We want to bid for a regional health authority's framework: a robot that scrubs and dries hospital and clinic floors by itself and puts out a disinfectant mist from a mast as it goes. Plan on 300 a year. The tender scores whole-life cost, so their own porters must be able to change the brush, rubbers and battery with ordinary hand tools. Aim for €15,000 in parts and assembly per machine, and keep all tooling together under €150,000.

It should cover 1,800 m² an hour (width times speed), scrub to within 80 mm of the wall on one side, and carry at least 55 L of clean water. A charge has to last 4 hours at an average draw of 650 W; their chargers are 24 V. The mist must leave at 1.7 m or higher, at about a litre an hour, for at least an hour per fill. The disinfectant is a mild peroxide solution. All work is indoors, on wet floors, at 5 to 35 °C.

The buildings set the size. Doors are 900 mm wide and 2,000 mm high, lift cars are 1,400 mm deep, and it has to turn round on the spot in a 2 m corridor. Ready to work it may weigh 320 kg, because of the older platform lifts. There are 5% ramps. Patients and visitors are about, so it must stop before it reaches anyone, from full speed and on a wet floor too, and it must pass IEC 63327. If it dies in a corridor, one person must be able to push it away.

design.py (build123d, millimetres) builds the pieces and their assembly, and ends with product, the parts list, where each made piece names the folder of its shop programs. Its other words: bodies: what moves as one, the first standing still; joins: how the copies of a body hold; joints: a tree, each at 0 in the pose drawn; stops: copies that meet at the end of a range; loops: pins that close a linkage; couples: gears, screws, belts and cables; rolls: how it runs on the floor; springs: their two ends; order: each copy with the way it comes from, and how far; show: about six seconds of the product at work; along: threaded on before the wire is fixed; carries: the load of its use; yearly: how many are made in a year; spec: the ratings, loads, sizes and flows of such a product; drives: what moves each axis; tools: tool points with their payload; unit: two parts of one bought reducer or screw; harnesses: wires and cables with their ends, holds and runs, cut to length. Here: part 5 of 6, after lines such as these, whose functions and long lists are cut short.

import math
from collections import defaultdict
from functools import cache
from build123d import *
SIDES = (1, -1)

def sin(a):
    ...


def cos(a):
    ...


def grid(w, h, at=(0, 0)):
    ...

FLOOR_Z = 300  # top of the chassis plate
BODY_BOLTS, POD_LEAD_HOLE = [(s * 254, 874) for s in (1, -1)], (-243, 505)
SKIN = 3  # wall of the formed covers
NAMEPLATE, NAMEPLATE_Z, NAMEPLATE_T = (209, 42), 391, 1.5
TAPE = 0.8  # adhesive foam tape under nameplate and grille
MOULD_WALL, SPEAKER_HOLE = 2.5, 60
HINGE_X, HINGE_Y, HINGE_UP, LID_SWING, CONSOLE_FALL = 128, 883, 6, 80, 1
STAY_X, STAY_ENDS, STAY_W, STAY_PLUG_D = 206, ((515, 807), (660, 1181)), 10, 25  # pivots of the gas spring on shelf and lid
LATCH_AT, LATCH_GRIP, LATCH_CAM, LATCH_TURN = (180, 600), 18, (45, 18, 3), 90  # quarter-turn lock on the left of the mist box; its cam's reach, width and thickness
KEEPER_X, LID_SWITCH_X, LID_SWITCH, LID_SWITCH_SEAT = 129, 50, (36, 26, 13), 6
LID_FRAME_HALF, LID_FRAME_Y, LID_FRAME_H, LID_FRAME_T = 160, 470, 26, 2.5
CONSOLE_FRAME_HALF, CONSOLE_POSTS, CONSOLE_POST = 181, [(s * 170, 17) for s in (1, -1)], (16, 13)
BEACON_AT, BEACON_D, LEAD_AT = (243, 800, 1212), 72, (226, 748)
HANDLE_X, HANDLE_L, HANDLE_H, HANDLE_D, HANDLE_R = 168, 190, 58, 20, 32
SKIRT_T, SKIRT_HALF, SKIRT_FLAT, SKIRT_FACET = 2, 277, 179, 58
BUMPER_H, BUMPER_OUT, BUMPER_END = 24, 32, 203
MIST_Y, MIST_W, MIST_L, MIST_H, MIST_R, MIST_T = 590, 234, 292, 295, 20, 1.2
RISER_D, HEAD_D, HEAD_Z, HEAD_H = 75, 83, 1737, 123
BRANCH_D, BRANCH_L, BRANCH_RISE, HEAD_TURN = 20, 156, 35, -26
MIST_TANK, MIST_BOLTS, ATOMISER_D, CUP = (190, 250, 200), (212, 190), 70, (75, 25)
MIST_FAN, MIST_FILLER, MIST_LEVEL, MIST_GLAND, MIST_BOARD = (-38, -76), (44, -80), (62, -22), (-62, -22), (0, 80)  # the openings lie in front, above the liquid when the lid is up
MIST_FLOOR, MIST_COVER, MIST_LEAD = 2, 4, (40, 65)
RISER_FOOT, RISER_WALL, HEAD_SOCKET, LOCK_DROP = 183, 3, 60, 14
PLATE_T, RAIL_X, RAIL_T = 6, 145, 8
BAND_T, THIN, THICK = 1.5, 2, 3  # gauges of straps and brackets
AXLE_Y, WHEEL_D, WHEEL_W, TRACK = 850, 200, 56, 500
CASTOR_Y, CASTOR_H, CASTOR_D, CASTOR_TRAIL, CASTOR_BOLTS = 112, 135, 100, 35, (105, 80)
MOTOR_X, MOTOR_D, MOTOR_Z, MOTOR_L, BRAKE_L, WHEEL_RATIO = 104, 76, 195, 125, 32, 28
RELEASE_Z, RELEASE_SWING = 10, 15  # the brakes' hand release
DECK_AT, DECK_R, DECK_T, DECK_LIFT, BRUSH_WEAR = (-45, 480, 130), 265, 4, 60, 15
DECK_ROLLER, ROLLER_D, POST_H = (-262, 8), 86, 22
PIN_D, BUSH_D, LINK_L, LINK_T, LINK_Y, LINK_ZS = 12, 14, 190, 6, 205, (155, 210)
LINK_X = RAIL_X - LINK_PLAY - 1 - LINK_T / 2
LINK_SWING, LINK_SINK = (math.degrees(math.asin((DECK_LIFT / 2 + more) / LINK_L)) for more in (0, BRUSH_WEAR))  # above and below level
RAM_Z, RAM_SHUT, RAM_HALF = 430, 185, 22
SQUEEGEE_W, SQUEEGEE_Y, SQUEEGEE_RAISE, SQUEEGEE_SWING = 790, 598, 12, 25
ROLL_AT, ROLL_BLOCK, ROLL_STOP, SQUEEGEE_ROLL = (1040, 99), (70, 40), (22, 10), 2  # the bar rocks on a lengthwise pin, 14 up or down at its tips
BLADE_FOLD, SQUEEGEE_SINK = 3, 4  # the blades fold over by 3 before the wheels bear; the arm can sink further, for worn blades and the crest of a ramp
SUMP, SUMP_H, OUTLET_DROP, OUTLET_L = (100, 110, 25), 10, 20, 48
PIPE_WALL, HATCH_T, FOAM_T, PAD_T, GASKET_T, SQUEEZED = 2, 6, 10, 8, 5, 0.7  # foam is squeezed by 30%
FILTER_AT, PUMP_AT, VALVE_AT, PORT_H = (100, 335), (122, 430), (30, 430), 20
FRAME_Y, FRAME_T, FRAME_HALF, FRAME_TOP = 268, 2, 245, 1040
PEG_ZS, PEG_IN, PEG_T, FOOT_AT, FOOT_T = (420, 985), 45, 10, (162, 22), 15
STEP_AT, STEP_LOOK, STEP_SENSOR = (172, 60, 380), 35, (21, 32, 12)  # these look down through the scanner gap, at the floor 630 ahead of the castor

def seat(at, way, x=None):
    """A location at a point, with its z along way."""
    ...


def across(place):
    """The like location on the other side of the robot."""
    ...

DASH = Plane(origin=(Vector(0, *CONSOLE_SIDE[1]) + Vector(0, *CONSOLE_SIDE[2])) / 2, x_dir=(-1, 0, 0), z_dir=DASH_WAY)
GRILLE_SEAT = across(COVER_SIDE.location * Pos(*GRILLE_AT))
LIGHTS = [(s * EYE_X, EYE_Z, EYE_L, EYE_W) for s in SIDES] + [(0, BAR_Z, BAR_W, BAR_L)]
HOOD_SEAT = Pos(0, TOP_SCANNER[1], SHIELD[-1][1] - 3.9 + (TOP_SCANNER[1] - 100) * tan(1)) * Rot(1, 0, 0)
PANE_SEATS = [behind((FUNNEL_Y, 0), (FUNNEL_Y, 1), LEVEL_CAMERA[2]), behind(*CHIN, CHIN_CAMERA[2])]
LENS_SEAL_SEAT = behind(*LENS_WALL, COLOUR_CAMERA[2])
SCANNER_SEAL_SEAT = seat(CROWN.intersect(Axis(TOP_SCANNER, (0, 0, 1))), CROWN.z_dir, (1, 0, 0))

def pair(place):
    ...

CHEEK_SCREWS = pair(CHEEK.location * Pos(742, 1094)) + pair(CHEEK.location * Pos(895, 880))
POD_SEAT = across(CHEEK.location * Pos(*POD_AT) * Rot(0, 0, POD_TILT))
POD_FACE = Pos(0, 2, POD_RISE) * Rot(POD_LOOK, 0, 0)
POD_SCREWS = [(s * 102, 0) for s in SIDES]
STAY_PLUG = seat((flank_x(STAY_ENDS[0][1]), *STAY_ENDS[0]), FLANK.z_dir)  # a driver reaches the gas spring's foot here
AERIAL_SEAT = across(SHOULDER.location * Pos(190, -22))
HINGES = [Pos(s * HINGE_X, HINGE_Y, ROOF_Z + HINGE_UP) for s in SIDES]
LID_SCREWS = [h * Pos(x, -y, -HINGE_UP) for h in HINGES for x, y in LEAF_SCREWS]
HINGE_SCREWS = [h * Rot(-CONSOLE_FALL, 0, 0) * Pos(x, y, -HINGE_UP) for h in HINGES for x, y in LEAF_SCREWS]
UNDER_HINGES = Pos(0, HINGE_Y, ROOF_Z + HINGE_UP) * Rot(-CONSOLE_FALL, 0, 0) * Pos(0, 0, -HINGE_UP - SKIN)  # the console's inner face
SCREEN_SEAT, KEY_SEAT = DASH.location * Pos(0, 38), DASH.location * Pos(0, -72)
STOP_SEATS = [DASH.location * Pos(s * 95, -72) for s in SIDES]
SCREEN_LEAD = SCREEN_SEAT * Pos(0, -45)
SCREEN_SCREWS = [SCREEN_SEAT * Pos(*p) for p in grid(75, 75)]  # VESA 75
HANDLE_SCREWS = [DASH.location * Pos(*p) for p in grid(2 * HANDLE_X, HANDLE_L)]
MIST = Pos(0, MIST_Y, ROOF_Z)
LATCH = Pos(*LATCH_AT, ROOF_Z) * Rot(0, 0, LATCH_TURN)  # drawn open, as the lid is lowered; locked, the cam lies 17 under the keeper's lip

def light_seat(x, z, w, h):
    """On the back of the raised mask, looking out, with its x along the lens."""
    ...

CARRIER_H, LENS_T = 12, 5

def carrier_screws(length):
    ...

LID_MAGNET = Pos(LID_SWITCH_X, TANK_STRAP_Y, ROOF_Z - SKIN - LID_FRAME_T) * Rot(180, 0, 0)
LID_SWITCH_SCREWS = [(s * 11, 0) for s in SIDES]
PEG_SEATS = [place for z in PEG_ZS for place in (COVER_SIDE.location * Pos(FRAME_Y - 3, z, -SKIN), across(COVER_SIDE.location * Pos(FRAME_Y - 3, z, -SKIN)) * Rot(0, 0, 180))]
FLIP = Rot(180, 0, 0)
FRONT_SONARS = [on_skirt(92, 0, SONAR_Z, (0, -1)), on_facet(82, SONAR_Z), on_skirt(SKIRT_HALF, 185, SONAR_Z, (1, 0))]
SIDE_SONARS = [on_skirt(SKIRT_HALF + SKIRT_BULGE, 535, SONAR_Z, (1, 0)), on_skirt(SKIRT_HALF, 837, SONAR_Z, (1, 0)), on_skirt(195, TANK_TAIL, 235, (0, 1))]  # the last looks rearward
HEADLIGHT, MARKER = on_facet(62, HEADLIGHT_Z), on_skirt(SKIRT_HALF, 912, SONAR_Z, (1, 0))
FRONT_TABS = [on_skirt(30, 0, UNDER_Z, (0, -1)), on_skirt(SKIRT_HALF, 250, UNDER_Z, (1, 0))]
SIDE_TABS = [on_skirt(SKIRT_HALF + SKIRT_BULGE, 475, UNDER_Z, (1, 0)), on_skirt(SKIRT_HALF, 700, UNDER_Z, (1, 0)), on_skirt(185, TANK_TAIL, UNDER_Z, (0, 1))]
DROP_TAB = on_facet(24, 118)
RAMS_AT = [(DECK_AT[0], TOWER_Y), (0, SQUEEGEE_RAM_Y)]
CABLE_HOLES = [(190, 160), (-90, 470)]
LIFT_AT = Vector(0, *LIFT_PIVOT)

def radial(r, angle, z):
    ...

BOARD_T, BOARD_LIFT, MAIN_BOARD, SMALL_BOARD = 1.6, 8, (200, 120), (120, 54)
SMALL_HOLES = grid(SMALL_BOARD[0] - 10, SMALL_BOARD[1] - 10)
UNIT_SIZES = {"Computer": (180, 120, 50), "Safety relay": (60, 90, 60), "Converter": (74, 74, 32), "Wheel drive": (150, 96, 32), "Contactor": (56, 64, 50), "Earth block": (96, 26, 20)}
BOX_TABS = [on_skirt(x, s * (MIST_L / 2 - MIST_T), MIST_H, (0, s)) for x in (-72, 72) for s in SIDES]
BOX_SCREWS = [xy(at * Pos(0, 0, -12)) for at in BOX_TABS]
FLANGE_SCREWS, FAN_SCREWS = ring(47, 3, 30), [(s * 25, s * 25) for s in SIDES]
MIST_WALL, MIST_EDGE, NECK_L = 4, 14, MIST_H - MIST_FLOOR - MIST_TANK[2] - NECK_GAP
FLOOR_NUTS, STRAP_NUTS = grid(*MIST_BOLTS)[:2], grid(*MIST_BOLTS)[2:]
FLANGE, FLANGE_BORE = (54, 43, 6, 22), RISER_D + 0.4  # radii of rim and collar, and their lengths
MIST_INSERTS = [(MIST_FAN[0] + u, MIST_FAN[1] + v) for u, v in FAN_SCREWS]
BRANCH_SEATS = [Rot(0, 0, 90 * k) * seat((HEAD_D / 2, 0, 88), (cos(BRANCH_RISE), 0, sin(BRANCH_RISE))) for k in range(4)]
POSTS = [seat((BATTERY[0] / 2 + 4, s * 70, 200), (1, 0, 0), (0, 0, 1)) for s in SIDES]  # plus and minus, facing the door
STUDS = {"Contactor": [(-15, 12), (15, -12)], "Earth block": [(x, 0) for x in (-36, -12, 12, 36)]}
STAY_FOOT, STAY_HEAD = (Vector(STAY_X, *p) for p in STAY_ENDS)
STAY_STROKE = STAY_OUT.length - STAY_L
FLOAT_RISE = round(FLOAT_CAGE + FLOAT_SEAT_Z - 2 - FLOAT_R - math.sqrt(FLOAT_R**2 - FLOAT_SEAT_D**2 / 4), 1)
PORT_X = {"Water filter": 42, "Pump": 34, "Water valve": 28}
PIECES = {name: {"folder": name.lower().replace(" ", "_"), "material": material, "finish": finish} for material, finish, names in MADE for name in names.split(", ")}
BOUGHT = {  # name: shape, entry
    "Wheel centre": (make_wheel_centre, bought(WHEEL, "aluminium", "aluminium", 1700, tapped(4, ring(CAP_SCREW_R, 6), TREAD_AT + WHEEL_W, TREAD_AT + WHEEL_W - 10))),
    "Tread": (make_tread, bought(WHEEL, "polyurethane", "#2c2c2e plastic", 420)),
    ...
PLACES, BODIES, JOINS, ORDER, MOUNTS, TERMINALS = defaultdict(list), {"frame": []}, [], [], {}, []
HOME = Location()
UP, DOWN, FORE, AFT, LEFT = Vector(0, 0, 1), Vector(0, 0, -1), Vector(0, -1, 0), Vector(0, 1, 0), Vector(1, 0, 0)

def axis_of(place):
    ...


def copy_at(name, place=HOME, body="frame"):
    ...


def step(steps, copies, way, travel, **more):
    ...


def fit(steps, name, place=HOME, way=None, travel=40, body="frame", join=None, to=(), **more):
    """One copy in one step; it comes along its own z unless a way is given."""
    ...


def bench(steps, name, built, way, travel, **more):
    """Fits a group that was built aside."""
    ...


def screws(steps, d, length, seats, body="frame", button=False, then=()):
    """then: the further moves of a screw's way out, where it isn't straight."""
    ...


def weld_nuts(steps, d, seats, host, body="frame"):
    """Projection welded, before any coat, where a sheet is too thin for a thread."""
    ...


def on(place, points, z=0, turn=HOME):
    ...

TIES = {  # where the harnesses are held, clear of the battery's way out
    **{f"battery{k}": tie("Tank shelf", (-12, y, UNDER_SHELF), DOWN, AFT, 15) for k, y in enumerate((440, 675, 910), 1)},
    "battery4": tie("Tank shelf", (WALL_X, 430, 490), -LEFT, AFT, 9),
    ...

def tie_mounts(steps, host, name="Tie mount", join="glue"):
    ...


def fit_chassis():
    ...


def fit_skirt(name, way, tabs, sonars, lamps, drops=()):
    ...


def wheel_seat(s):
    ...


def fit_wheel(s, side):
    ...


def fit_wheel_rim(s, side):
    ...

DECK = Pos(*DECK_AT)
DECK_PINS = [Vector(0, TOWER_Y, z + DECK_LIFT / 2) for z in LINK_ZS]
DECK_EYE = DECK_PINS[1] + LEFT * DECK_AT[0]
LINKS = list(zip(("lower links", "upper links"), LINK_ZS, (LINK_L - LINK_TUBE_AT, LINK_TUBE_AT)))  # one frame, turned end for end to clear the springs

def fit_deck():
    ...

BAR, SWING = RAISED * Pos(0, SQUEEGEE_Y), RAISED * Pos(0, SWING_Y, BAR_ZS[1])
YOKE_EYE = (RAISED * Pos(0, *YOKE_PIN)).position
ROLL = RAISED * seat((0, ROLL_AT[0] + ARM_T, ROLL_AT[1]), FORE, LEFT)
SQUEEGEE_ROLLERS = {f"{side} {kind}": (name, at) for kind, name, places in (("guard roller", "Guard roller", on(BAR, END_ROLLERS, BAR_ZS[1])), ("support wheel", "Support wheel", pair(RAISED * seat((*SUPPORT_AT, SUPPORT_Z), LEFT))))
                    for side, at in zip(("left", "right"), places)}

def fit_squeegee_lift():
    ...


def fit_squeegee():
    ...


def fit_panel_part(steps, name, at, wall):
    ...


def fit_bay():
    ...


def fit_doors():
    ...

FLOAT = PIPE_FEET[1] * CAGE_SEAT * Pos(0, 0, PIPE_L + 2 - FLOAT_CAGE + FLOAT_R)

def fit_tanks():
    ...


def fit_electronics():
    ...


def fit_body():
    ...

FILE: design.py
def fit_front_cover():
    steps = []
    cover = fit(steps, "Front cover")
    panel = fit(steps, "Face panel", HOME, AFT, 300, join="glue", to=cover)
    tie_mounts(steps, panel)
    housing = fit(steps, "Sensor housing", HOME, AFT, 280, join="glue", to=panel)
    fit(steps, "Scanner hood", HOOD_SEAT, join="glue", to=housing)
    for name, at in (*(("Camera pane", at) for at in PANE_SEATS), ("Lens seal", LENS_SEAL_SEAT), ("Scanner seal", SCANNER_SEAL_SEAT)):
        fit(steps, name, at, travel=20, join="glue", to=housing)
    fit(steps, "Gutter", HOME, DOWN, join="glue", to=panel)
    for kind, light in zip(("Eye", "Eye", "Bar"), LIGHTS):
        at = light_seat(*light)
        carrier = fit(steps, f"{kind} carrier", at, -axis_of(at), join="glue", to=panel)
        fit(steps, f"{kind} lens", at, join="glue", to=carrier)
        fit(steps, f"{kind} board", at * Pos(0, 0, -CARRIER_H - BOARD_T), -axis_of(at))
        for place in on(at, carrier_screws(max(light[2:])), -CARRIER_H - BOARD_T, FLIP):
            fit(steps, "Tapping screw", place)
    glued = dict(join="glue", to=cover)
    for name, at, off in (("Nameplate", seat((0, 2, NAMEPLATE_Z), FORE, LEFT), 12), ("Speaker grille", GRILLE_SEAT, 42)):
        strips = [fit(steps, "Foam tape", at * Pos(0, s * off), **glued) for s in SIDES]
        fit(steps, name, at * Pos(0, 0, TAPE), join="glue", to=strips)
    fit(steps, "Speaker", GRILLE_SEAT * Pos(0, 0, -SKIN) * FLIP, **glued)
    for at in PEG_SEATS:
        fit(steps, "Cover peg", at, -axis_of(at), **glued)
    feet = [Pos(s * FOOT_AT[0], FOOT_AT[1], FLOOR_Z) for s in SIDES]
    for at in feet:
        foot = fit(steps, "Cover foot", at, AFT, **glued)
        fit(steps, "Insert M6", at * FLIP, join="press", to=foot)
    bench(ORDER, "front cover", steps, FORE, 320)
    screws(ORDER, 6, 12, [at * Pos(0, 0, -PLATE_T) * FLIP for at in feet])


MIST_TOP = MIST * Pos(0, 0, MIST_FLOOR + MIST_TANK[2])
MIST_DISPLAY = MIST * seat((-MIST_W / 2, 0, 71), -LEFT, AFT)
MIST_INLET = MIST * seat((MIST_W / 2, *MIST_LEAD), LEFT)


def mist_unit():
    steps, lid = [], dict(body="lid")
    floor = fit(steps, "Mist floor", MIST, **lid)
    weld_nuts(steps, 6, on(MIST, FLOOR_NUTS, MIST_FLOOR), floor, "lid")
    for s in SIDES:  # the tank stands between these
        fit(steps, "Box tab", MIST * seat((0, s * (MIST_TANK[1] / 2 + 0.5), MIST_FLOOR), FORE * s, -LEFT * s), UP, join="weld", to=floor, **lid)
    shells = [fit(steps, "Mist shell", MIST * Rot(0, 0, 90 - 90 * s), LEFT * s, 130, "lid", "weld", floor) for s in SIDES]
    for s in SIDES:  # spot welds
        fit(steps, "Mist band", MIST * Rot(0, 0, 90 - 90 * s) * Pos(0, MIST_L / 2), AFT * s, 20, "lid", "weld", shells)
    for k, (at, screw) in enumerate(zip(BOX_TABS, BOX_SCREWS), 1):
        built = []
        box_tab = fit(built, "Box tab", MIST * at, join="weld", to=shells[at.position.X < 0], **lid)
        weld_nuts(built, 4, [MIST * Pos(*screw, MIST_H - THIN) * FLIP], box_tab, "lid")
        bench(steps, f"box tab {k}", built, UP, 40)
    fit(steps, "Mist socket", MIST_INLET, **lid)
    fit(steps, "Thin nut", MIST_INLET * Pos(0, 0, -MIST_T) * FLIP, **lid)
    fit(steps, "Mist display", MIST_DISPLAY, join="glue", to=shells[1], **lid)
    built = []
    tank = fit(built, "Mist tank", MIST * Pos(0, 0, MIST_FLOOR), **lid)
    pressed = dict(join="press", to=tank, **lid)
    fit(built, "Filler neck", MIST_TOP * Pos(*MIST_FILLER), join="weld", to=tank, **lid)  # hot-plate weld
    cup = fit(built, "Atomiser cup", MIST * Pos(0, 0, MIST_FLOOR + MIST_WALL), travel=220, join="weld", to=tank, **lid)  # spin weld, through the riser's hole
    fit(built, "Atomiser", MIST * Pos(0, 0, MIST_FLOOR + MIST_WALL), travel=220, join="press", to=cup, **lid)
    for at in on(MIST_TOP, MIST_INSERTS):
        fit(built, "Insert M3", at, **pressed)
    fit(built, "Lead grommet", MIST_TOP * Pos(*MIST_GLAND), **pressed)
    fit(built, "Riser ring", MIST_TOP, **pressed)
    fit(built, "Level switch", MIST_TOP * Pos(*MIST_LEVEL), travel=180, **pressed)
    fit(built, "Mist fan", MIST_TOP * Pos(*MIST_FAN), **lid)
    screws(built, 3, 30, on(MIST_TOP * Pos(*MIST_FAN), FAN_SCREWS, 25), **lid)
    bench(steps, "mist tank", built, UP, 310)
    built, saddle = [], MIST_TOP * Pos(*MIST_BOARD, PAD_T * SQUEEZED)
    strap = fit(built, "Mist strap", MIST * Pos(0, 0, MIST_FLOOR), **lid)
    weld_nuts(built, 6, on(MIST, STRAP_NUTS, MIST_FLOOR + BAND_T), strap, "lid")
    for at in on(saddle, SMALL_HOLES):
        fit(built, "Standoff", at, DOWN, 15, join="press", to=strap, **lid)
    fit(built, "Mist pad", MIST_TOP * Pos(*MIST_BOARD), DOWN, join="glue", to=strap, **lid)
    fit(built, "Mist board", saddle * Pos(0, 0, BOARD_LIFT + FRAME_T), **lid)
    screws(built, 3, 6, on(saddle, SMALL_HOLES, BOARD_LIFT + FRAME_T + BOARD_T), **lid)
    bench(steps, "mist strap", built, UP, 310)
    built, rim = [], MIST * Pos(0, 0, MIST_H)
    cover = fit(built, "Mist cover", rim, **lid)
    fit(built, "Riser flange", rim, DOWN, **lid)
    screws(built, 4, 10, on(rim, FLANGE_SCREWS, MIST_COVER), "lid", True)
    riser = fit(built, "Riser", MIST * Pos(0, 0, RISER_FOOT), travel=130, **lid)
    screws(built, 5, 12, [rim * radial(FLANGE[1], 90, -LOCK_DROP)], "lid", True)
    head_at = Pos(0, MIST_Y, HEAD_Z) * Rot(0, 0, HEAD_TURN)
    head = fit(built, "Mist head", head_at, travel=70, join="glue", to=riser, **lid)  # solvent cement
    for at in BRANCH_SEATS:
        fit(built, "Branch", head_at * at * Pos(0, 0, -10), join="glue", to=head, **lid)
    bench(steps, "mast", built, UP, 130)
    screws(steps, 4, 10, on(rim, BOX_SCREWS, MIST_COVER), "lid", True)
    fit(steps, "Filler plug", rim * Pos(*MIST_FILLER, MIST_COVER), join="press", to=cover, **lid)
    return steps


def fit_top():
    steps = []
    console = fit(steps, "Console")
    tie_mounts(steps, fit(steps, "Console frame", HOME, -DASH.z_dir))
    tie_mounts(steps, console)
    for s in SIDES:
        fit(steps, "Handle", DASH.location * Pos(s * HANDLE_X, 0))
    screws(steps, 6, 16, [at * Pos(0, 0, -SKIN - THICK) * FLIP for at in HANDLE_SCREWS])
    fit(steps, "Screen", SCREEN_SEAT)
    screws(steps, 4, 10, [at * Pos(0, 0, -SKIN) * FLIP for at in SCREEN_SCREWS], button=True)
    for name, at in zip(("Stop button", "Stop button", "Key switch"), [*STOP_SEATS, KEY_SEAT]):
        fit_panel_part(steps, name, at, SKIN)
    fit(steps, "Aerial", AERIAL_SEAT)
    fit(steps, "Thin nut", AERIAL_SEAT * Pos(0, 0, -SKIN) * FLIP)
    built = []
    tie_mounts(built, fit(built, "Beacon bracket", Pos(*BEACON_AT), join="glue", to=console))
    fit(built, "Beacon", Pos(*BEACON_AT))
    fit(built, "Thin nut", Pos(*BEACON_AT) * Pos(0, 0, -MOULD_WALL) * FLIP)
    bench(steps, "beacon", built, UP + LEFT, 40)
    for at in HINGES:
        step(steps, [copy_at("Hinge base", at * Rot(-CONSOLE_FALL, 0, 0)), copy_at("Hinge leaf", at, "lid")], UP, 20)
    built = []
    lid = fit(built, "Lid", body="lid")
    fit(built, "Plinth", MIST, body="lid", join="glue", to=lid)
    step(built, [copy_at("Latch housing", LATCH, "lid"), copy_at("Latch barrel", LATCH, "latch")], UP, 30)
    fit(built, "Panel nut", LATCH * Pos(0, 0, -SKIN) * FLIP, body="lid")
    fit(built, "Latch cam", LATCH * Pos(0, 0, -LATCH_GRIP), DOWN, body="latch")
    screws(built, 5, 8, [LATCH * Pos(0, 0, -LATCH_GRIP - LATCH_CAM[2]) * FLIP], "latch", True)
    bench(built, "mist unit", mist_unit(), UP, 60)
    channel = []
    frame = fit(channel, "Lid frame", body="lid")
    fit(channel, "Stay bar", seat(STAY_HEAD - LEFT * STAY_W / 2, LEFT), travel=320, body="lid", join="weld", to=frame)
    step(channel, [copy_at(f"Stay {part}", seat(STAY_FOOT, STAY_HEAD - STAY_FOOT, LEFT), f"stay {part}") for part in ("tube", "rod")], LEFT, 30)
    fit(channel, "Stay screw", seat(STAY_HEAD - LEFT * STAY_W / 2, LEFT), travel=28, body="lid")
    fit(channel, "Lid magnet", LID_MAGNET, body="lid")
    screws(channel, 3, 8, on(LID_MAGNET, LID_SWITCH_SCREWS, LID_SWITCH_SEAT), "lid")
    bench(built, "lid frame", channel, DOWN, 150)
    screws(built, 6, 16, on(MIST, grid(*MIST_BOLTS), -SKIN - LID_FRAME_T, FLIP), "lid")
    bench(steps, "lid", built, FORE, 230)
    for seats, body, backing in ((HINGE_SCREWS, "frame", THICK), (LID_SCREWS, "lid", LID_FRAME_T)):
        screws(steps, 5, 16, [at * Pos(0, 0, 4) for at in seats], body, True)
        for at in seats:
            fit(steps, "Nut M5", at * Pos(0, 0, -SKIN - backing) * FLIP, travel=15, body=body)
    bench(ORDER, "top", steps, UP, 420)
    # The gas spring's foot is screwed on with the lid up, through the hole in the left flank
    fit(ORDER, "Stay screw", seat(STAY_FOOT - LEFT * STAY_W / 2, LEFT), travel=90)
    fit(ORDER, "Hole plug", STAY_PLUG, join="press", to="Tank body-1")
    for at in on(UNDER_HINGES, CONSOLE_POSTS, SKIN):
        fit(ORDER, "Post washer", at)
        screws(ORDER, 8, 20, [at * Pos(0, 0, 2)], button=True)
    for at in CHEEK_SCREWS:
        fit(ORDER, "Cheek washer", at)
        screws(ORDER, 6, 12, [at * Pos(0, 0, 2)], button=True)
    built = []
    pod = fit(built, "Side pod", POD_SEAT)
    fit(built, "Side camera", POD_SEAT * POD_FACE, -axis_of(POD_SEAT), 70, join="glue", to=pod)
    bench(ORDER, "pod", built, axis_of(POD_SEAT), 40)
    screws(ORDER, 4, 12, on(POD_SEAT, POD_SCREWS, MOULD_WALL), button=True)


fit_chassis()
fit_skirt("Right skirt", DOWN, *([across(at) for at in places] for places in (SIDE_TABS, SIDE_SONARS, [MARKER])))
fit_squeegee_lift()
fit_deck()
for sign, hand in zip(SIDES, ("left", "right")):
    fit_wheel(sign, hand)
fit_bay()
fit_tanks()
fit_electronics()
fit_body()
fit_skirt("Left skirt", LEFT + AFT, SIDE_TABS, SIDE_SONARS, [MARKER])
for sign, hand in zip(SIDES, ("left", "right")):
    fit_wheel_rim(sign, hand)
fit_doors()
fit_top()
fit_front_cover()

fit_skirt("Front skirt", FORE, *([at for place in places for at in pair(place)] for places in (FRONT_TABS, FRONT_SONARS, [HEADLIGHT], [DROP_TAB])))
fit_squeegee()
PIECES.update({name: entry for name, (_, entry) in BOUGHT.items()})


# ======== Motion

def hinge(name, parent, body, at, axis, swing=None, **more):
    return {"name": name, "type": "hinge", "on": parent, "moves": body, "at": list(at), "axis": list(axis), **({"range": swing} if swing else {}), **more}


def stroke(foot, eye, pivot, angle):
    """How far an actuator runs out while its eye swings down about the pivot."""
    top = Vector(*foot, RAM_Z)
    return round((pivot + (eye - pivot).rotate(Axis.X, -angle) - top).length - (eye - top).length, 1)


def actuator_joints(name, n, foot, eye, pivot, angle):
    top = Vector(*foot, RAM_Z)
    return [hinge(f"{name} actuator", "frame", f"{name} actuator", top, LEFT, [-10, 10]),
            {"name": f"{name} lift", "type": "slide", "on": f"{name} actuator", "moves": f"{name} rod", "at": list(eye), "axis": list((eye - top).normalized()), "range": [0, stroke(foot, eye, pivot, angle)],
             "holds_by": [f"Actuator-{n}", f"Actuator rod-{n}"]}]  # its lead screw locks itself


HANDS = list(zip((1, 2), SIDES, ("left", "right")))
DECK_RAM, SQUEEGEE_RAM = (RAMS_AT[0], DECK_EYE, Vector(0, LINK_Y, LINK_ZS[1])), (RAMS_AT[1], YOKE_EYE, LIFT_AT)
DECK_JOINTS = actuator_joints("deck", 2, *DECK_RAM, LINK_SWING + LINK_SINK)  # the end of its range follows a worn brush
SQUEEGEE_JOINTS = actuator_joints("squeegee", 1, *SQUEEGEE_RAM, SQUEEGEE_RAISE + SQUEEGEE_SINK)
JOINTS = [
    *(hinge(f"{hand} wheel", "frame", f"{hand} wheel", wheel_seat(s).position, LEFT) for _, s, hand in HANDS),
    *(hinge(f"{hand} rotor", "frame", f"{hand} rotor", (s * MOTOR_X, AXLE_Y, MOTOR_Z), UP) for _, s, hand in HANDS),
    *(hinge(f"{hand} brake release", "frame", f"{hand} release", (s * MOTOR_X, AXLE_Y, MOTOR_Z + MOTOR_L + RELEASE_Z), UP * s, [0, RELEASE_SWING], holds_by=[f"Wheel brake-{n}", f"Brake cam-{n}"]) for n, s, hand in HANDS),
    hinge("castor swivel", "frame", "castor fork", (0, CASTOR_Y, CASTOR_H - 18), UP),
    hinge("castor wheels", "castor fork", "castor wheels", (0, CASTOR_Y + CASTOR_TRAIL, CASTOR_D / 2), LEFT),
    *DECK_JOINTS,
    *(hinge(body, "frame", body, (LINK_X, LINK_Y, z), LEFT, [-LINK_SWING - LINK_SINK, 0]) for body, z, _ in LINKS),
    hinge("deck level", LINKS[0][0], "deck", DECK_PINS[0] + LEFT * LINK_X, LEFT, [0, LINK_SWING + LINK_SINK]),
    hinge("brush", "deck", "brush", DECK_AT, UP),
    hinge("deck roller", "deck", "deck roller", (DECK * Pos(*DECK_ROLLER, DECK_T + POST_H + 10)).position, UP),
    *SQUEEGEE_JOINTS,
    hinge("squeegee pivot", "frame", "yoke", LIFT_AT, LEFT, [-SQUEEGEE_RAISE - SQUEEGEE_SINK, 0]),
    hinge("squeegee swing", "yoke", "arm", (SWING * Pos(0, 0, 30)).position, axis_of(SWING), [-SQUEEGEE_SWING, SQUEEGEE_SWING]),
    hinge("squeegee rock", "arm", "squeegee", (ROLL * Pos(0, 0, 30)).position, axis_of(ROLL), [-SQUEEGEE_ROLL, SQUEEGEE_ROLL], holds_by="load"),
    *(hinge(body, "squeegee", body, (at * Pos(0, 0, 10)).position, axis_of(at)) for body, (_, at) in SQUEEGEE_ROLLERS.items()),
    {"name": "float", "type": "slide", "on": "frame", "moves": "float", "at": list(FLOAT.position), "axis": list(UP), "range": [0, FLOAT_RISE], "holds_by": "load"},  # a full tank shuts the vacuum off
    # Shut, the gas spring takes 21 of the lid's 32 (dry) to 43 N m, so it stays down when unlocked; it lifts the dry lid from 33 degrees on, and keeps it open
    hinge("lid", "frame", "lid", HINGES[0].position, -LEFT, [0, LID_SWING], holds_by="hand", after={"lid latch": 0}),
    hinge("lid latch", "lid", "latch", LATCH.position, DOWN, [0, LATCH_TURN], holds_by=["Latch housing-1", "Latch barrel-1"]),  # locked at its end
    hinge("stay foot", "frame", "stay rod", STAY_FOOT, LEFT, [-8, 5]),
    {"name": "stay", "type": "slide", "on": "stay rod", "moves": "stay tube", "at": list(STAY_HEAD), "axis": list((STAY_HEAD - STAY_FOOT).normalized()), "range": [0, STAY_STROKE]},
]
LOOPS = [
    {"between": [LINKS[1][0], "deck"], "at": list(DECK_PINS[1] + LEFT * LINK_X), "axis": [1, 0, 0]},
    {"between": ["deck rod", "deck"], "at": list(DECK_EYE), "axis": [1, 0, 0]},
    {"between": ["stay tube", "lid"], "at": list(STAY_HEAD), "axis": [1, 0, 0]},
    {"between": ["squeegee rod", "yoke"], "at": list(YOKE_EYE), "axis": [1, 0, 0]},
]


# ======== Electrics and hoses
# Rails
#   BAT, +24V  24 V 120 Ah battery, 80 A fuse, isolator; 16 mm2 to the contactor and the negative bar
#   DRIVE      24 V behind the contactor: wheel drive 30 A (60 A peak), power board 45 A; brush and vacuum are throttled to keep the battery's sum under 75 A
#   AUX, SMALL 24 V from DRIVE on the power board: 7.5 A fuse for the actuators' bridges, 2.5 A fuse for pump, valve and tail lamps
#   KEY        24 V 7 A from +24V through a 10 A fuse on the contactor's stud and the key switch: converter, SAFE (2 A fuse), LAMPS (1 A fuse), MIST (4 A fuse)
#   PC         12 V 4 A from the converter: computer, which gives 5 V 4 A over USB
#   +12V       0.6 A from the control board, 1 A fuse: sensors and face lights; each board regulates its own logic supply
# Loads and inputs                          driver or input                               harness
#   wheel motors, brakes, encoders          wheel drive, 2 x 15 A, 30 A peak              Wheels
#   brush motor, 21 A                       power board J2: MOSFET, shunt, 30 A fuse      Brush
#   vacuum motor, 21 A                      power board J3: MOSFET, shunt, 30 A fuse      Rear
#   deck actuator and its potentiometer     power board J4: 3.6 A bridge                  Deck lift
#   squeegee actuator, tail lamps           power board J5: 3.6 A bridge, MOSFET          Rear
#   pump, valve                             power board J6: MOSFETs                       Water
#   stop buttons, key, beacon               control board J8                              Dash, Console
#   lid switch, tank levels                 control board J8                              Console
#   scanners' fields, step sensors          safety relay                                  Scanners
#   charge socket's switch                  safety relay                                  Battery
#   wheel drive's speed monitor             safety relay                                  Speed
#   sonars, drop sensors, lamps, bumper     control board J9: RS-485, MOSFET              Skirts
#   eyes, light bar                         control board J10: MOSFETs                    Face
#   scanners, cameras, screen, aerial       computer                                      Scanners, Data, Dash data, and one lead each
#   atomiser, fan, float switch, keypad     mist board                                    Mist, and one lead each
# Both stop buttons and the lid switch (two channels), the bumper and the charge socket's switch feed the safety relay.
# Either of its two contacts stops all drives and closes the brakes:
#   COIL    carries the contactor's coil;
#   ENABLE  feeds the wheel drive's safe-torque-off input, and the logic and gate supply of the power board.
# It is reset by the key alone, through the contactor's mirror contact (LOOP), so a welded contactor prevents the next start.
# ENABLE charges DRIVE through 22 ohms; 0.3 s later the control board closes the coil's return (MAIN).
# The control board reads COIL, and the mist board runs only while it is told that COIL is live.
# The scanners' fields and the step sensors are wired to the relay, past computer and bus; they take ENABLE away until the way is clear.
# The tyres' grip stops it from 1.1 m/s in 415 mm, or 580 mm on a wet floor. The field reaches 600 ahead of the bumper, and the step sensors 630 ahead of the castor.
# Under 0.14 m/s, where the bumper's 24 mm suffice, the drive's speed monitor (SLOW) selects the short field. It backs only at that speed, watched by the rear sonars.
# The sensor bus is a twisted pair, biased on the control board to 0.44 V when idle. The three main boards are conformally coated.
# The 24 V circuit floats: neither pole is tied to the chassis.

SOCKETS = {  # family, place on the board, nets from pin 1 on
    "Control board": {
        "J1": ("XT30", (-80, -42), "GND +24V"),
        "J2": ("Micro-Fit", (-80, 12), "SAFE GND STOP1_A STOP1_B STOP2_A STOP2_B EDGE_A EDGE_B COIL ENABLE LOOP_A LOOP_B"),
        "J3": ("Micro-Fit", (-14, -48), "COIL MAIN LOOP_A LOOP_M"),
        "J4": ("Mini-Fit", (-84, 42), "KEY GND"),
        "J5": ("PH", (-16, 50), "CANH CANL GND"),
        "J6": ("PH", (18, -50), "CANH CANL GND ENABLE"),
        "J7": ("Micro-Fit", (-84, -16), "CANH CANL GND ENABLE"),
        "J8": ("Mini-Fit", (66, 45), "FUSED KEY MIST GND A B LAMPS BEACON STOP1_A STOP1_B STOP2_A STOP2_B CLEAN DIRTY LOOP_M LOOP_B"),
        "J9": ("Micro-Fit", (76, -46), "+12V GND A B LAMPS HEAD EDGE_A EDGE_B"),
        "J10": ("XH", (18, 50), "+12V EYES BAR")},
    "Power board": {
        "J1": ("XT90", (55, 47), "GND DRIVE"),
        "J2": ("XT60", (74, -4), "BRUSH- BRUSH+"),
        "J3": ("XT60", (24, -4), "VAC- VAC+"),
        "J4": ("Micro-Fit", (-45, -48), "DECK_A DECK_B +3V3 DECK_POS GND -"),
        "J5": ("Micro-Fit", (-76, -48), "LIFT_A LIFT_B +3V3 LIFT_POS GND SMALL TAIL -"),
        "J6": ("XH", (-16, -50), "SMALL PUMP VALVE"),
        "J7": ("Micro-Fit", (-78, 48), "CANH CANL GND ENABLE")},
    "Mist board": {
        "J1": ("XH", (42, 19), "MIST GND A B"),
        "J2": ("VH", (-42, 17), "+24V ATOMISER"),
        "J3": ("XH", (-28, 19), "+24V FAN"),
        "J4": ("PH", (27, 19), "LEVEL GND"),
        "J5": ("PH", (-42, -19), "+5V GND SDA SCL")},
    "Eye board": {"J1": ("PH", (20, -9), "+12V EYES")},
    "Bar board": {"J1": ("PH", (100, -9), "+12V BAR")},
}
ENDS, NETS, HARNESSES = {}, {}, []
HOLDS = {name: {"tie": MOUNTS[name], "at": list((at * Pos(0, 0, 4.8 + d / 2)).position), "along": list(Plane(at).x_dir)} for name, (_, at, d) in TIES.items()}
COLOURS = ("white", "yellow", "green", "blue", "violet", "grey", "brown", "orange")


def socket(name, board_name, ref, number=1, **more):
    ENDS[name], NETS[name] = {"board": f"{board_name}-{number}", "ref": ref, **more}, SOCKETS[board_name][ref][2].split()
    return name


def end(name, copy, by, at, out, nets="", row=None, **more):
    """An end on a bought unit; at, out and row are in the unit's own coordinates."""
    piece, number = copy.rsplit("-", 1)
    place = Plane(PLACES[piece][int(number) - 1] * seat(at, out, row))
    ENDS[name], NETS[name] = {"on": copy, "by": by, "at": list(place.origin), "out": list(place.z_dir), "row": list(place.x_dir), **more}, nets.split()
    return name


def port(name, unit, by, u, v, nets="", **more):
    """A socket on the front of a unit of the electronics frame."""
    return end(name, unit + "-1", by, (u, v, UNIT_SIZES[unit][2]), UP, nets, LEFT, **more)


def lug(name, unit, stud, angle, net):
    return end(name, unit + "-1", "ring M6", (*STUDS[unit][stud], UNIT_SIZES[unit][2]), (cos(angle), sin(angle), 0), net, UP)


def harness(name, after, runs, lengths, sizes=(), chain=None, cables=(), cover=None, twisted=()):
    """Each net is wired from end to end, in the order of chain. sizes: nets, wire and amps; cables: ends, kind, diameter and amps; twisted: two nets that run as a pair."""
    named = list(dict.fromkeys(stop for run in runs for stop in (run[0], run[-1])))
    ends, wires, jacketed, pins = [stop for stop in named if stop in ENDS], [], [], defaultdict(list)
    for stop in chain or ends:
        for pin, net in enumerate(NETS[stop], 1):
            pins[net].append(f"{stop}.{pin}")
    colour = {net: "black" if net == "GND" or net.endswith("-") else "red" if "+" in net or net in "BAT DRIVE KEY SAFE PC SMALL MIST".split() and len(net) > 1 else COLOURS[k % len(COLOURS)] for k, net in enumerate(pins)}
    for a, b, kind, d, amps in cables:
        cores = [[net, str(NETS[a].index(net) + 1), str(pin), colour[net], amps] for pin, net in enumerate(NETS[b], 1)]
        jacketed.append({"kind": kind, "d": d, "from": a, "to": b, **({"cores": cores} if cores else {"amps": amps} if amps else {})})
        for net, _, pin, *_ in cores:
            pins[net].remove(f"{b}.{pin}")
    nodes = list(zip(*(pins.pop(net) for net in twisted)))
    for a, b in zip(nodes, nodes[1:]):
        cores = [[net, p.split(".")[1], q.split(".")[1], colour[net], 0.05] for net, p, q in zip(twisted, a, b)]
        jacketed.append({"kind": "twisted pair 2x0.08", "d": 2, "from": a[0].split(".")[0], "to": b[0].split(".")[0], "cores": cores})
    for net, stops in pins.items():
        size, amps = next(((size, amps) for nets, size, amps in sizes if net in nets.split()), ("AWG24", 0.3))
        wires += [[net, a, b, f"{size} {colour[net]}", amps] for a, b in zip(stops, stops[1:]) if net != "-"]
    ways = [[run[0], length, *map(list, run[1:-1]), run[-1]] for run, length in zip(runs, lengths or [0] * len(runs), strict=True)]
    HARNESSES.append({"name": name, "after": after, "ends": {stop: ENDS[stop] for stop in ends}, "holds": {stop: HOLDS[stop] for stop in named if stop in HOLDS},
                      "runs": [{"via": way, "cover": cover} if cover else way for way in ways], "wires": wires, "cables": jacketed})


def inline(name, mate, by, at, out, row, after, nets=""):
    """One half of a plug pair at which two groups part."""
    ENDS[name], NETS[name] = {"by": by, "at": list(at), "out": list(out), "row": list(row), "mates": mate, "after": after}, nets.split()
    return name


def plug_pair(name, harnesses, by, at, out, row, after, nets=""):
    """The half on the first harness, whose cable leaves against out, and its mate on the second."""
    feed, plug = f"{name}_feed", f"{name}_plug"
    return inline(feed, f"{harnesses[1]}.{plug}", by, at, -out, row, after, nets), inline(plug, f"{harnesses[0]}.{feed}", by, at, out, row, after, nets)


def lead(name, after, kind, d, amps, run, lengths):
    """A ready-made cable or a hose between two ends."""
    harness(name, after, [run], lengths, cables=[(run[0], run[-1], kind, d, amps)])


# ---- Supply
FRAMED = "@electronics"
harness("Battery", FRAMED, [
    (end("fuse", "Main fuse-1", "ring M8", (-48, 0, 20), FORE, "BAT", UP), (175, 800, 450), (140, 885, 440), (70, 905, 455), end("isolator_in", "Isolator-1", "screw", (5, 0, -36), DOWN, "BAT")),
    (end("isolator_out", "Isolator-1", "screw", (-5, 0, -36), DOWN, "+24V"), (35, 915, 475), (0, 965, 530), (-12, 950, 580), "battery3"),
    (end("charge", "Charge socket-1", "screw", (0, 0, -24), DOWN, "GND +24V", LEFT, pitch=8), (30, 930, 400), (0, 960, 460), (-10, 970, 540), (-12, 950, 580), "battery3"),  # dead with the isolator off
    (end("plug_switch", "Charge socket-1", "lead", (0, -8, -24), DOWN, "CHARGE_A CHARGE_B", LEFT), (25, 945, 415), (-15, 965, 470), (-20, 970, 540), (-12, 950, 580), "battery3"),
    ("battery3", "battery2"), ("battery2", "battery1"),
    ("battery1", (20, 385, 545), (70, 350, 450), (88, 270, 386), (50, 222, 404), (20, 245, 455), "riser1"),
    (end("minus", "Battery-1", "ring M8", POSTS[1].position, FORE, "GND", LEFT), "battery4"),
    ("battery4", (150, 335, 430), (100, 270, 372), (55, 215, 392), (20, 240, 455), "riser1"), ("riser1", "riser2"),
    ("riser2", lug("contactor_in", "Contactor", 0, 250, "+24V")), ("riser2", lug("bar_in", "Earth block", 3, 280, "GND")),
    ("riser2", (0, 215, 650), (-20, 175, 720), port("charge_in", "Safety relay", "JST XH 2", 14, -36, "CHARGE_A CHARGE_B")),
], [350, 260, 330, 300, 240, 240, 500, 120, 460, 73, 135, 120, 240], [("BAT +24V GND", "16 mm2 silicone", 80)], ["charge", "fuse", "isolator_in", "contactor_in", "isolator_out", "bar_in", "minus", "plug_switch", "charge_in"], cover="ties")
for wire in HARNESSES[-1]["wires"]:
    if wire[1].startswith("charge."):
        wire[3:] = wire[3].replace("16", "10"), 30
harness("Drive supply", FRAMED, [
    (end("drive_in", "Wheel drive-1", "XT90", (0, 48, 12), AFT, "GND DRIVE", LEFT), lug("drive_plus", "Contactor", 1, 330, "DRIVE")),
    ("drive_in", (100, 205, 615), (10, 195, 625), lug("drive_minus", "Earth block", 2, 280, "GND")),
], [105, 280], [("GND DRIVE", "AWG8 silicone", 30)])
harness("Power supply", FRAMED, [
    (socket("power_in", "Power board", "J1"), (-35, 215, 635), (30, 205, 645), lug("power_plus", "Contactor", 1, 200, "DRIVE")),
    ("power_in", lug("power_minus", "Earth block", 0, 270, "GND")),
], [200, 90], [("GND DRIVE", "AWG8 silicone", 45)])
harness("Control supply", FRAMED, [
    (socket("control_in", "Control board", "J1"), (20, 190, 728), end("control_plus", "Control fuse-1", "lead", (40, 0, 8), LEFT, "+24V")),
    ("control_in", (10, 200, 735), (-45, 235, 728), lug("control_minus", "Earth block", 1, 70, "GND")),
], [105, 170], [("GND +24V", "1.5 mm2 silicone", 7)])
harness("Converter", FRAMED, [(socket("converter_feed", "Control board", "J4"), (10, 175, 835), (-110, 175, 800), port("converter_in", "Converter", "pluggable 5.08 2", 16, -18, "KEY GND"))], [285], [("KEY GND", "AWG16", 2.5)])
harness("Computer supply", FRAMED, [(port("converter_out", "Converter", "pluggable 3.81 2", -16, -18, "PC GND"), (-160, 175, 810), (-90, 165, 900), port("computer_in", "Computer", "pluggable 3.81 2", -70, -12, "PC GND"))], [250], [("PC GND", "AWG16", 4)])

# ---- Safety and bus
harness("Safety", FRAMED, [(socket("safety", "Control board", "J2"), (25, 175, 790), (-25, 165, 778), port("relay", "Safety relay", "pluggable 3.81 12", 0, -15, SOCKETS["Control board"]["J2"][2]))], [175], [("SAFE GND COIL ENABLE", "AWG20", 0.4)])
harness("Coil", FRAMED, [(socket("coil_feed", "Control board", "J3", keyed="by colour"), (130, 215, 715), end("coil", "Contactor-1", "Micro-Fit 2x2", (28, 15, 25), LEFT, SOCKETS["Control board"]["J3"][2]))], [95], [("COIL MAIN", "AWG20", 0.2)])
harness("Power bus", FRAMED, [(socket("bus_out", "Control board", "J7", keyed="by label"), (10, 185, 750), (-130, 215, 715), (-195, 215, 600), socket("bus_in", "Power board", "J7"))], [430], cover="twisted")
harness("Drive bus", FRAMED, [(socket("drive_bus", "Control board", "J6"), (160, 215, 700), (200, 195, 560), port("drive_can", "Wheel drive", "JST PH 4", 60, -4, "CANH CANL GND ENABLE"))], [275], cover="twisted")
harness("Computer bus", FRAMED, [(socket("computer_bus", "Control board", "J5"), (100, 200, 840), port("computer_can", "Computer", "pluggable 3.81 3", 70, -42, "CANH CANL GND"))], [120], cover="twisted")
harness("Speed", FRAMED, [(port("speed_out", "Wheel drive", "JST PH 2", -60, -4, "SAFE SLOW"), (40, 175, 600), (-50, 165, 700), port("speed_in", "Safety relay", "JST PH 2", -14, -36, "SAFE SLOW"))], [345], cover="twisted")


# ---- Drives
def wheel_runs(n, hand, hold, way):
    """From a wheel's motor, brake and encoder to their tie, and from the last tie to the drive."""
    c, s = hand[0].upper(), SIDES[n - 1]
    phases, brake, encoder = (" ".join(f"{c}_{net}" for net in nets.split()) for nets in ("U V W", "BRAKE+ BRAKE-", "5V 0V A B Z H1 H2 H3"))
    out = Vector(1, -1, 0).normalized()
    units = [end(f"{hand}_{part}", f"Wheel {part}-{n}", "lead", out * r + UP * z, out, nets, UP.cross(out)) for part, r, z, nets in (("motor", MOTOR_D / 2, MOTOR_L - 6, phases), ("brake", MOTOR_D / 2, 20, brake), ("encoder", 22, 8, encoder))]
    plugs = [port(f"{hand}_{part}", "Wheel drive", by, s * u, v, nets, keyed="by colour") for part, by, u, v, nets in (("phases", "MR60", 16, -38, phases), ("coil", "Micro-Fit 2x1", 42, -38, brake), ("feedback", "Micro-Fit 2x4", 30, -10, encoder))]
    return [(unit, *way, hold) for unit in units] + [("wheel1", (175, 360, 520), (150 + 5 * s, 325, 415), (130 + 10 * s, 272, 384 - 10 * k), (140 + 18 * s, 185 - 10 * k, 415), plug) for k, plug in enumerate(plugs)]


harness("Wheels", FRAMED, [
    *wheel_runs(1, "left", "wheel3", [(190, 792, 355)]), *wheel_runs(2, "right", "wheel4", []),
    ("wheel4", (130, 772, 320), (200, 782, 355), "wheel3"), ("wheel3", (203, 785, 530), "wheel2"), ("wheel2", "wheel1"),
], [170, 160, 175, 495, 530, 580, 100, 105, 130, 495, 530, 675, 300, 210, 280], [("L_U L_V L_W R_U R_V R_W", "2.5 mm2 silicone", 15), ("L_BRAKE+ L_BRAKE- R_BRAKE+ R_BRAKE-", "AWG22", 0.5)],
    cables=[(f"{hand}_feedback", f"{hand}_encoder", "8x0.14 screened cable", 5.5, 0.1) for *_, hand in HANDS])
harness("Brush", FRAMED, [
    (socket("brush_out", "Power board", "J2", keyed="by colour"), (-60, 185, 450), (-110, 270, 362), "brush1"),
    ("brush1", (-100, 440, 335), (*CABLE_HOLES[1], 298), (-125, 520, 225), (-135, 590, 195), end("brush_motor", "Brush motor-1", "lead", (-52, 150, 58), -LEFT, "BRUSH- BRUSH+", UP)),
], [345, 370], [("BRUSH- BRUSH+", "AWG12 silicone", 21)], cover="braid")
RAM_LEAD = (-21, -30, -32)
harness("Deck lift", FRAMED, [(socket("deck_out", "Power board", "J4"), (-150, 205, 425), (-88, 270, 380), (-92, 335, 392), end("deck_ram", "Actuator-2", "lead", RAM_LEAD, -LEFT, "DECK_A DECK_B +3V3 DECK_POS GND", UP))], [285], [("DECK_A DECK_B", "AWG20", 2.5)], cover="sleeve")
TAIL_WIRE = ("SMALL TAIL", "AWG22", 0.1)
plug_pair("tail", ("Rear", "Tail"), "Superseal 2", (-130, 960, 500), LEFT, UP, "@body", TAIL_WIRE[0])  # behind the service panel
harness("Rear", FRAMED, [
    (socket("vacuum_out", "Power board", "J3", keyed="by colour"), (-108, 185, 450), (-125, 270, 385), (-150, 385, 470), "rear1"),
    (socket("lift_out", "Power board", "J5"), (-185, 200, 420), (-142, 270, 375), (-160, 385, 470), "rear1"),
    ("rear1", "rear2"), ("rear2", "rear3"),
    ("rear2", (-195, 795, 520), (-130, 770, 450), (0, 768, 450), end("vacuum", "Vacuum motor-1", "lead", (-31.9, -31.9, -120), (-1, -1, 0), "VAC- VAC+", UP)),
    ("rear2", (-200, 805, 520), (-170, 825, 420), (-80, 845, 400), end("lift_ram", "Actuator-1", "lead", RAM_LEAD, -LEFT, "LIFT_A LIFT_B +3V3 LIFT_POS GND", UP)),
    ("rear3", "tail_feed"),
], [515, 485, 285, 200, 400, 370, 95], [("VAC- VAC+", "AWG12 silicone", 21), ("LIFT_A LIFT_B", "AWG20", 2.5), TAIL_WIRE], cover="tape")
harness("Tail", "Tail lamp-2", [
    ("tail_plug", (-70, 960, 560), (-75, 945, 690), "tail2"), ("tail2", "tail1"),
    *((f"tail{n}", end(f"{hand}_tail", f"Tail lamp-{n}", "lead", (0, -8, -8), FORE, TAIL_WIRE[0], LEFT)) for n, _, hand in HANDS),
], [295, 270, 130, 130], [TAIL_WIRE], chain=["tail_plug", "right_tail", "left_tail"], cover="tape")
ENDS["water_splice"], NETS["water_splice"] = {"by": "splice", "at": [66, 398, 352], "along": list(UP)}, ["SMALL"]
harness("Water", FRAMED, [
    (socket("water_out", "Power board", "J6"), (-120, 215, 425), (-75, 270, 372), (-20, 315, 335), (0, 350, 310), "water1"), ("water1", "water_splice"),
    ("water_splice", (50, 410, 420), end("valve", "Water valve-1", "Superseal 2", (0, 0, 68), UP, "SMALL VALVE", LEFT, keyed="by colour")),
    ("water_splice", end("pump", "Pump-1", "Superseal 2", (-21, 0, 100), -LEFT, "SMALL PUMP", UP, keyed="by colour")),
], [325, 75, 130, 70], [("SMALL PUMP VALVE", "AWG22", 1.3)])
for wire in HARNESSES[-1]["wires"]:
    if wire[1] == "valve.1":  # a sealed plug takes one wire in each cavity
        wire[1] = "water_splice.1"


# ---- Sensors and lamps
def skirt_runs(n, hand):
    """The drops of one side, from front to rear, and its trunk. The M8 plugs are moulded onto the loom, IP67; the one before the castor bridge is angled."""
    bus, back, s = "+12V GND A B", ((0, 0, -18), DOWN), SIDES[n - 1]
    sonar = lambda k, row=LEFT, **more: end(f"sonar{k}", f"Ultrasonic sensor-{k}", "M8 4", *back, bus, row, **more)
    lamp = lambda k: end(f"lamp{k}", f"Lamp-{k}", "M8 3", *back, "LAMPS HEAD", LEFT)
    drop = end(f"drop{n}", f"Drop sensor-{n}", "M8 4", (0, -18, 14), FORE, bus, LEFT)
    drops = [(1, (s * 55, 38, 278), sonar(6 + n, AFT, exit=[-s, 0, 0])), (2, drop), (2, lamp(2 + n)), (2, sonar(8 + n)), (3, sonar(10 + n)), (4, sonar(7 - 3 * n)), (5, sonar(8 - 3 * n)), (5, (s * 225, 850, 215), lamp(3 - n)),
             (5, (s * 215, 850, 205), sonar(9 - 3 * n))]
    return [(f"{hand}{k}", *rest) for k, *rest in drops], [(f"{hand}{k}", *[(s * 185, 58, 286)] * (k == 1), f"{hand}{k + 1}") for k in range(1, 5)]


(LEFT_DROPS, LEFT_TRUNK), (RIGHT_DROPS, RIGHT_TRUNK) = (skirt_runs(n, hand) for n, _, hand in HANDS)
harness("Skirts", "@left skirt", [
    (socket("skirts", "Control board", "J9"), (215, 215, 705), "skirt1"), ("skirt1", "skirt2"),
    ("skirt2", (205, 185, 420), (*CABLE_HOLES[0], 298), (195, 195, 268), "left3"),
    ("left1", (0, 48, 284), "right1"), *LEFT_TRUNK, *RIGHT_TRUNK, *LEFT_DROPS, *RIGHT_DROPS,
    ("left3", (255, 215, 200), (268, 216, 100), end("bumper", "Bumper-1", "lead", (SKIRT_HALF + 5, BUMPER_END, BUMPER_H / 2), AFT, "EDGE_A EDGE_B", UP)),
], [135, 121, 425, 355, 120, 155, 410, 200, 120, 190, 395, 200, *2 * [100, 255, 140, 95, 145, 85, 75, 185, 250], 260],
    [("+12V GND LAMPS HEAD", "AWG28", 0.3)], cover="tape", twisted=("A", "B"), chain=[*(run[-1] for run in RIGHT_DROPS[::-1] + LEFT_DROPS[:5]), "skirts", *(run[-1] for run in LEFT_DROPS[5:]), "bumper"])
CONTACTS = ((0, 0, -42), DOWN)
# The console is wired on the bench. It parts from the body at plugs on the two ledges, which lie open with the lid up; the ties behind them are releasable.
plug_pair("dash", ("Console", "Dash"), "Deutsch 12", (233, 555, 1128), AFT, LEFT, "@top", "FUSED KEY LOOP_M LOOP_B STOP1_A STOP1_L STOP2_A STOP2_L LAMPS BEACON")
plug_pair("mast", ("Console", "Dash"), "M8 4", (230, 555, 1146), AFT, LEFT, "@top", "MIST GND A B")
plug_pair("screen", ("Data", "Dash data"), "USB-A", (-238, 580, 1126), AFT, LEFT, "@top")
plug_pair("radio", ("Data", "Dash data"), "SMA", (-234, 580, 1139), AFT, LEFT, "@top")
ENDS["dash_plug"]["fitted_in_place"] = True  # the beacon's lead is threaded before its contacts go in
for hold in ("console3", "data3"):
    HOLDS[hold]["after"] = "@top"
MIST_CABLE = ("2x2x0.5 twisted-pair flexible cable", 5.5, 2.7)
DASH_WIRES = [("FUSED KEY", "AWG16", 7), ("LOOP_M LOOP_B STOP1_A STOP1_M STOP1_L STOP2_A STOP2_M STOP2_L LAMPS BEACON", "AWG22", 0.3)]
harness("Console", "@body", [
    (socket("console", "Control board", "J8"), (188, 205, 860), (175, 245, 950), "console1"),
    ("console1", (174, 272, 1070), (190, 315, 1094), (230, 370, 1125), "console2"), ("console2", "dash_feed"), ("console2", "mast_feed"),
    ("console2", (222, 395, 1145), end("clean_level", "Level sensor-1", "lead", (15, 0, 5), LEFT, "CLEAN GND", AFT)),
    ("console2", (200, 485, 1148), (105, 545, 1162), "strap1"), ("strap1", (130, 675, 1160), (180, 720, 1166), end("dirty_level", "Level sensor-2", "lead", (0, -15, 5), FORE, "DIRTY GND", LEFT)),
    ("strap1", (67, 645, 1168), end("lid_switch", "Lid switch-1", "lead", (0, LID_SWITCH[1] / 2, 5), AFT, "STOP1_L STOP1_B STOP2_L STOP2_B", LEFT)),
], [230, 265, 93, 91, 125, 250, 250, 100], DASH_WIRES, cables=[("console", "mast_feed", *MIST_CABLE)], cover="tape")
harness("Dash", "@lid", [
    ("dash_plug", "console3"), ("mast_plug", "console3"), ("console3", "console4"), ("console4", "console5"), ("console5", (200, 965, 1128), "console6"),
    ("console3", (246, 775, 1130), (*BEACON_AT[:2], 1160), end("beacon", "Beacon-1", "lead", (0, 0, -11), DOWN, "LAMPS BEACON")),
    ("console3", (234, 725, 1135), (*LEAD_AT, 1175), "mist1"),
    ("mist1", (240, 746, 1275), (280, 690, 1292), (252, 630, 1268), end("mist_plug", "Mist socket-1", "M8 4", (0, 0, 3), UP, "MIST GND A B")),
    ("console6", (130, 1005, 1030), end("left_stop", "Stop button-2", "screw", *CONTACTS, "STOP1_A STOP1_M STOP2_A STOP2_M", LEFT, pitch=4)),
    ("console6", (130, 1000, 1025), (60, 985, 990), end("key", "Key switch-1", "screw", *CONTACTS, "FUSED KEY LOOP_M LOOP_B", LEFT, pitch=4)),
    ("console6", (130, 995, 1020), (-20, 980, 982), end("right_stop", "Stop button-1", "screw", *CONTACTS, "STOP1_M STOP1_L STOP2_M STOP2_L", LEFT, pitch=4)),
], [82, 82, 185, 93, 130, 205, 150, 315, 125, 260, 365], DASH_WIRES, cables=[("mast_plug", "mist_plug", *MIST_CABLE)], cover="tape")
harness("Face", "@top", [
    (socket("face", "Control board", "J10"), (180, 170, 780), (185, 90, 760), "face1"),
    ("face1", (100, 100, 820), socket("left_eye", "Eye board", "J1", keyed="by label")), ("face1", (50, 100, 775), socket("light_bar", "Bar board", "J1", keyed="by label")),
    ("face1", (-70, 105, 820), socket("right_eye", "Eye board", "J1", 2)),
], [270, 180, 150, 310], [("+12V EYES BAR", "AWG28", 0.2)])

# ---- Computer
USB, SCREEN_CABLE, COAX = ("USB cable", 4, 0.5), ("USB cable", 4, 1), ("coax", 2.8, 0)
SCANNER_LEADS = [end(f"{hand}_scanner", f"Laser scanner-{n}", "lead", (-27 * s, 0, 10), -LEFT * s) for n, s, hand in HANDS]
GUARDS = [(port(f"{hand}_{kind}_in", "Safety relay", f"JST XH {len(nets.split())}", 14 * s, v, nets, keyed="by label"), end(f"{hand}_{kind}", f"{unit}-{n}", "lead", at, out, nets), cable, d, 0.1)
          for n, s, hand in HANDS
          for kind, unit, v, at, out, nets, cable, d in (
              ("field", "Laser scanner", 8, (-27 * s * cos(25), 27 * sin(25), 10), (-s * cos(25), sin(25), 0), f"SAFE GND SLOW FIELD{n}_A FIELD{n}_B", "5x0.14 cable", 4),
              ("step", "Step sensor", 30, (-STEP_SENSOR[0] / 2, 0, STEP_SENSOR[2] / 2), -LEFT, f"SAFE GND STEP{n}", "3x0.14 cable", 3.2))]
harness("Scanners", FRAMED, [
    *((port(f"{hand}_usb", "Computer", "USB-A", -55 + 15 * s, -42), (-110, 150 - 8 * s, 865), (-225, 215, 810), "scan1") for _, s, hand in HANDS), ("scan1", "scan2"),
    ("scan2", (-215, 185, 420), (-120, 185, 320), "scan3"), ("scan3", (130, 130, 312), "left_scanner"), ("scan2", (-215, 175, 420), (-160, 115, 340), "right_scanner"),
    *((plug, (-100, 130 + 6 * k, 815), (-220, 200, 795), "scan1") for k, (plug, *_) in enumerate(GUARDS)),
    ("scan3", (130, 155, 312), "left_field"), ("scan3", (110, 175, 325), (170, 110, 400), "left_step"),
    ("scan2", (-205, 180, 420), (-165, 140, 340), "right_field"), ("scan2", (-205, 160, 440), "right_step"),
], [365, 320, 210, 405, 230, 320, 370, 360, 335, 325, 230, 295, 300, 255], cables=[*((f"{hand}_usb", scanner, *USB) for (*_, hand), scanner in zip(HANDS, SCANNER_LEADS)), *GUARDS], cover="ties")
HARNESSES[-1]["wires"].clear()  # the relay feeds each sensor at its own plug
lead("Top scanner", FRAMED, *USB, (end("top_usb", "Computer-1", "USB-A", (70, 60, 20), AFT), (62, 248, 1050), end("top_scanner", "Laser scanner-3", "lead", (27, 0, 10), LEFT)), [130])
lead("Level camera", FRAMED, *USB, (end("level_usb", "Computer-1", "USB-A", (-75, 60, 20), AFT), (-55, 228, 1036), end("level_camera", "Depth camera-1", "USB-C", (0, 0, 0), DOWN, row=LEFT)), [145])
lead("Chin camera", FRAMED, *USB, (port("chin_usb", "Computer", "USB-A", -15, -12), end("chin_camera", "Depth camera-2", "USB-C", (0, 0, 0), DOWN, row=LEFT)), [135])
lead("Colour camera", FRAMED, *USB, (port("colour_usb", "Computer", "USB-A", 15, -12), end("colour_camera", "Colour camera-1", "USB-C", (0, 0, 0), DOWN, row=LEFT)), [105])
harness("Speaker", "@top", [(port("audio", "Computer", "JST XH 2", 0, -42, "SPEAKER+ SPEAKER-"), (-25, 150, 910), (-135, 130, 900), (-170, 150, 660), end("speaker", "Speaker-1", "JST XH 2", (0, 0, 28), UP, "SPEAKER+ SPEAKER-"))], [520], [("SPEAKER+ SPEAKER-", "AWG22", 1.1)], cover="twisted")
harness("Data", "@body", [
    *((end(name, "Computer-1", by, (-90, v, 18), -LEFT, row=AFT), "data1") for name, by, v in (("screen_usb", "USB-C", -20), ("pod_usb", "USB-A", 2), ("radio", "SMA", 24))),
    ("data1", (-172, 272, 1070), (-186, 315, 1094), (-215, 370, 1126), "data2"), ("data2", (-234, 505, 1127), "screen_feed"), ("data2", (-232, 505, 1134), "radio_feed"),
    ("data2", (-243, 480, 1136), (*POD_LEAD_HOLE, 1115), (-238, 600, 1030), (-231, 790, 992), POD_SEAT.position, end("side_camera", "Side camera-1", "JST GH 4", (0, 0, -16), DOWN, row=LEFT)),
], [145, 120, 110, 265, 115, 130, 490], cables=[("screen_usb", "screen_feed", *SCREEN_CABLE), ("pod_usb", "side_camera", *USB), ("radio", "radio_feed", *COAX)])
harness("Dash data", "@beacon", [
    ("screen_plug", "data3"), ("radio_plug", "data3"), ("data3", "data4"), ("data4", "data5"), ("data5", (-200, 958, 1140), "data6"),
    ("data3", (-230, 780, 1150), (-212, 830, 1170), end("aerial", "Aerial-1", "lead", (6, 0, -9), LEFT)),
    ("data6", (-125, 1000, 1070), (-50, 972, 1050), end("screen", "Screen-1", "USB-C", (SCREEN_SEAT.inverse() * SCREEN_LEAD).position, DOWN, row=LEFT)),
], [58, 75, 185, 92, 120, 225, 235], cables=[("screen_plug", "screen", *SCREEN_CABLE), ("radio_plug", "aerial", *COAX)])

# ---- Mist unit
MISTED = "@mist strap"
harness("Mist", MISTED, [(socket("mist_in", "Mist board", "J1"), (80, 685, 1445), (106, 665, 1380), (102, 638, 1295), end("mist_inlet", "Mist socket-1", "lead", (0, 0, -7), DOWN, "MIST GND A B"))], [265], [("MIST GND", "AWG22", 2.7)], cover="sleeve")
harness("Atomiser", MISTED, [(socket("atomiser_out", "Mist board", "J2", fitted_in_place=True), (-62, 660, 1455), (-64, 590, 1450), (MIST_TOP * Pos(*MIST_GLAND)).position, (-50, 578, 1310), end("atomiser", "Atomiser-1", "lead", (-28, 0, 30), UP, "+24V ATOMISER"))], [355], [("+24V ATOMISER", "AWG20 PTFE", 2.5)])
harness("Mist fan", MISTED, [(socket("fan_out", "Mist board", "J3"), (-55, 700, 1462), (-88, 610, 1445), end("fan", "Mist fan-1", "lead", (-30, 18, 18), -LEFT, "+24V FAN"))], [260])
harness("Mist level", MISTED, [(socket("float_in", "Mist board", "J4"), (58, 630, 1450), end("float", "Level switch-1", "lead", (0, 0, 10), UP, "LEVEL GND"))], [170])
harness("Keypad", MISTED, [(socket("keypad_in", "Mist board", "J5", fitted_in_place=True), (-80, 640, 1432), (-106, 600, 1380), (-104, 560, 1295), end("keypad", "Mist display-1", "lead", (-MIST_LEAD[0], 6, 0), DOWN, "+5V GND SDA SCL"))], [265], cover="sleeve")


# ---- Hoses: each is pushed over its fitting and held by a clamp; they are drawn to the fitting's mouth
def barb(name, side):
    return end(f"{name.split()[-1].lower()}_{'left' if side > 0 else 'right'}", name + "-1", "fitting", (side * PORT_X[name], 0, PORT_H), LEFT * side)


WATER, SPOUT = ("black soft PVC hose, bore 10", 13, 0), ((0, -OUTLET_L, -OUTLET_DROP), FORE)
lead("Tank hose", "@tanks", *WATER, (end("tank", "Clean outlet-1", "fitting", *SPOUT), (95, 380, 565), (45, 320, 510), (5, 330, 410), (12, 335, 340), barb("Water filter", -1)), [440])
lead("Filter hose", "Battery tray-1", *WATER, (barb("Water filter", 1), (190, 352, 320), (195, 410, 320), barb("Pump", 1)), [170])
lead("Pump hose", "Battery tray-1", *WATER, (barb("Pump", -1), barb("Water valve", 1)), [30])
lead("Deck hose", "Battery tray-1", *WATER, (end("valve_out", "Water valve-1", "fitting", (0, 0, -18), DOWN), (55, 470, 228), (95, 560, 215), (50, 565, 160), end("nipple", "Hose nipple-1", "fitting", (26, 0, PORT_H), LEFT)), [340])
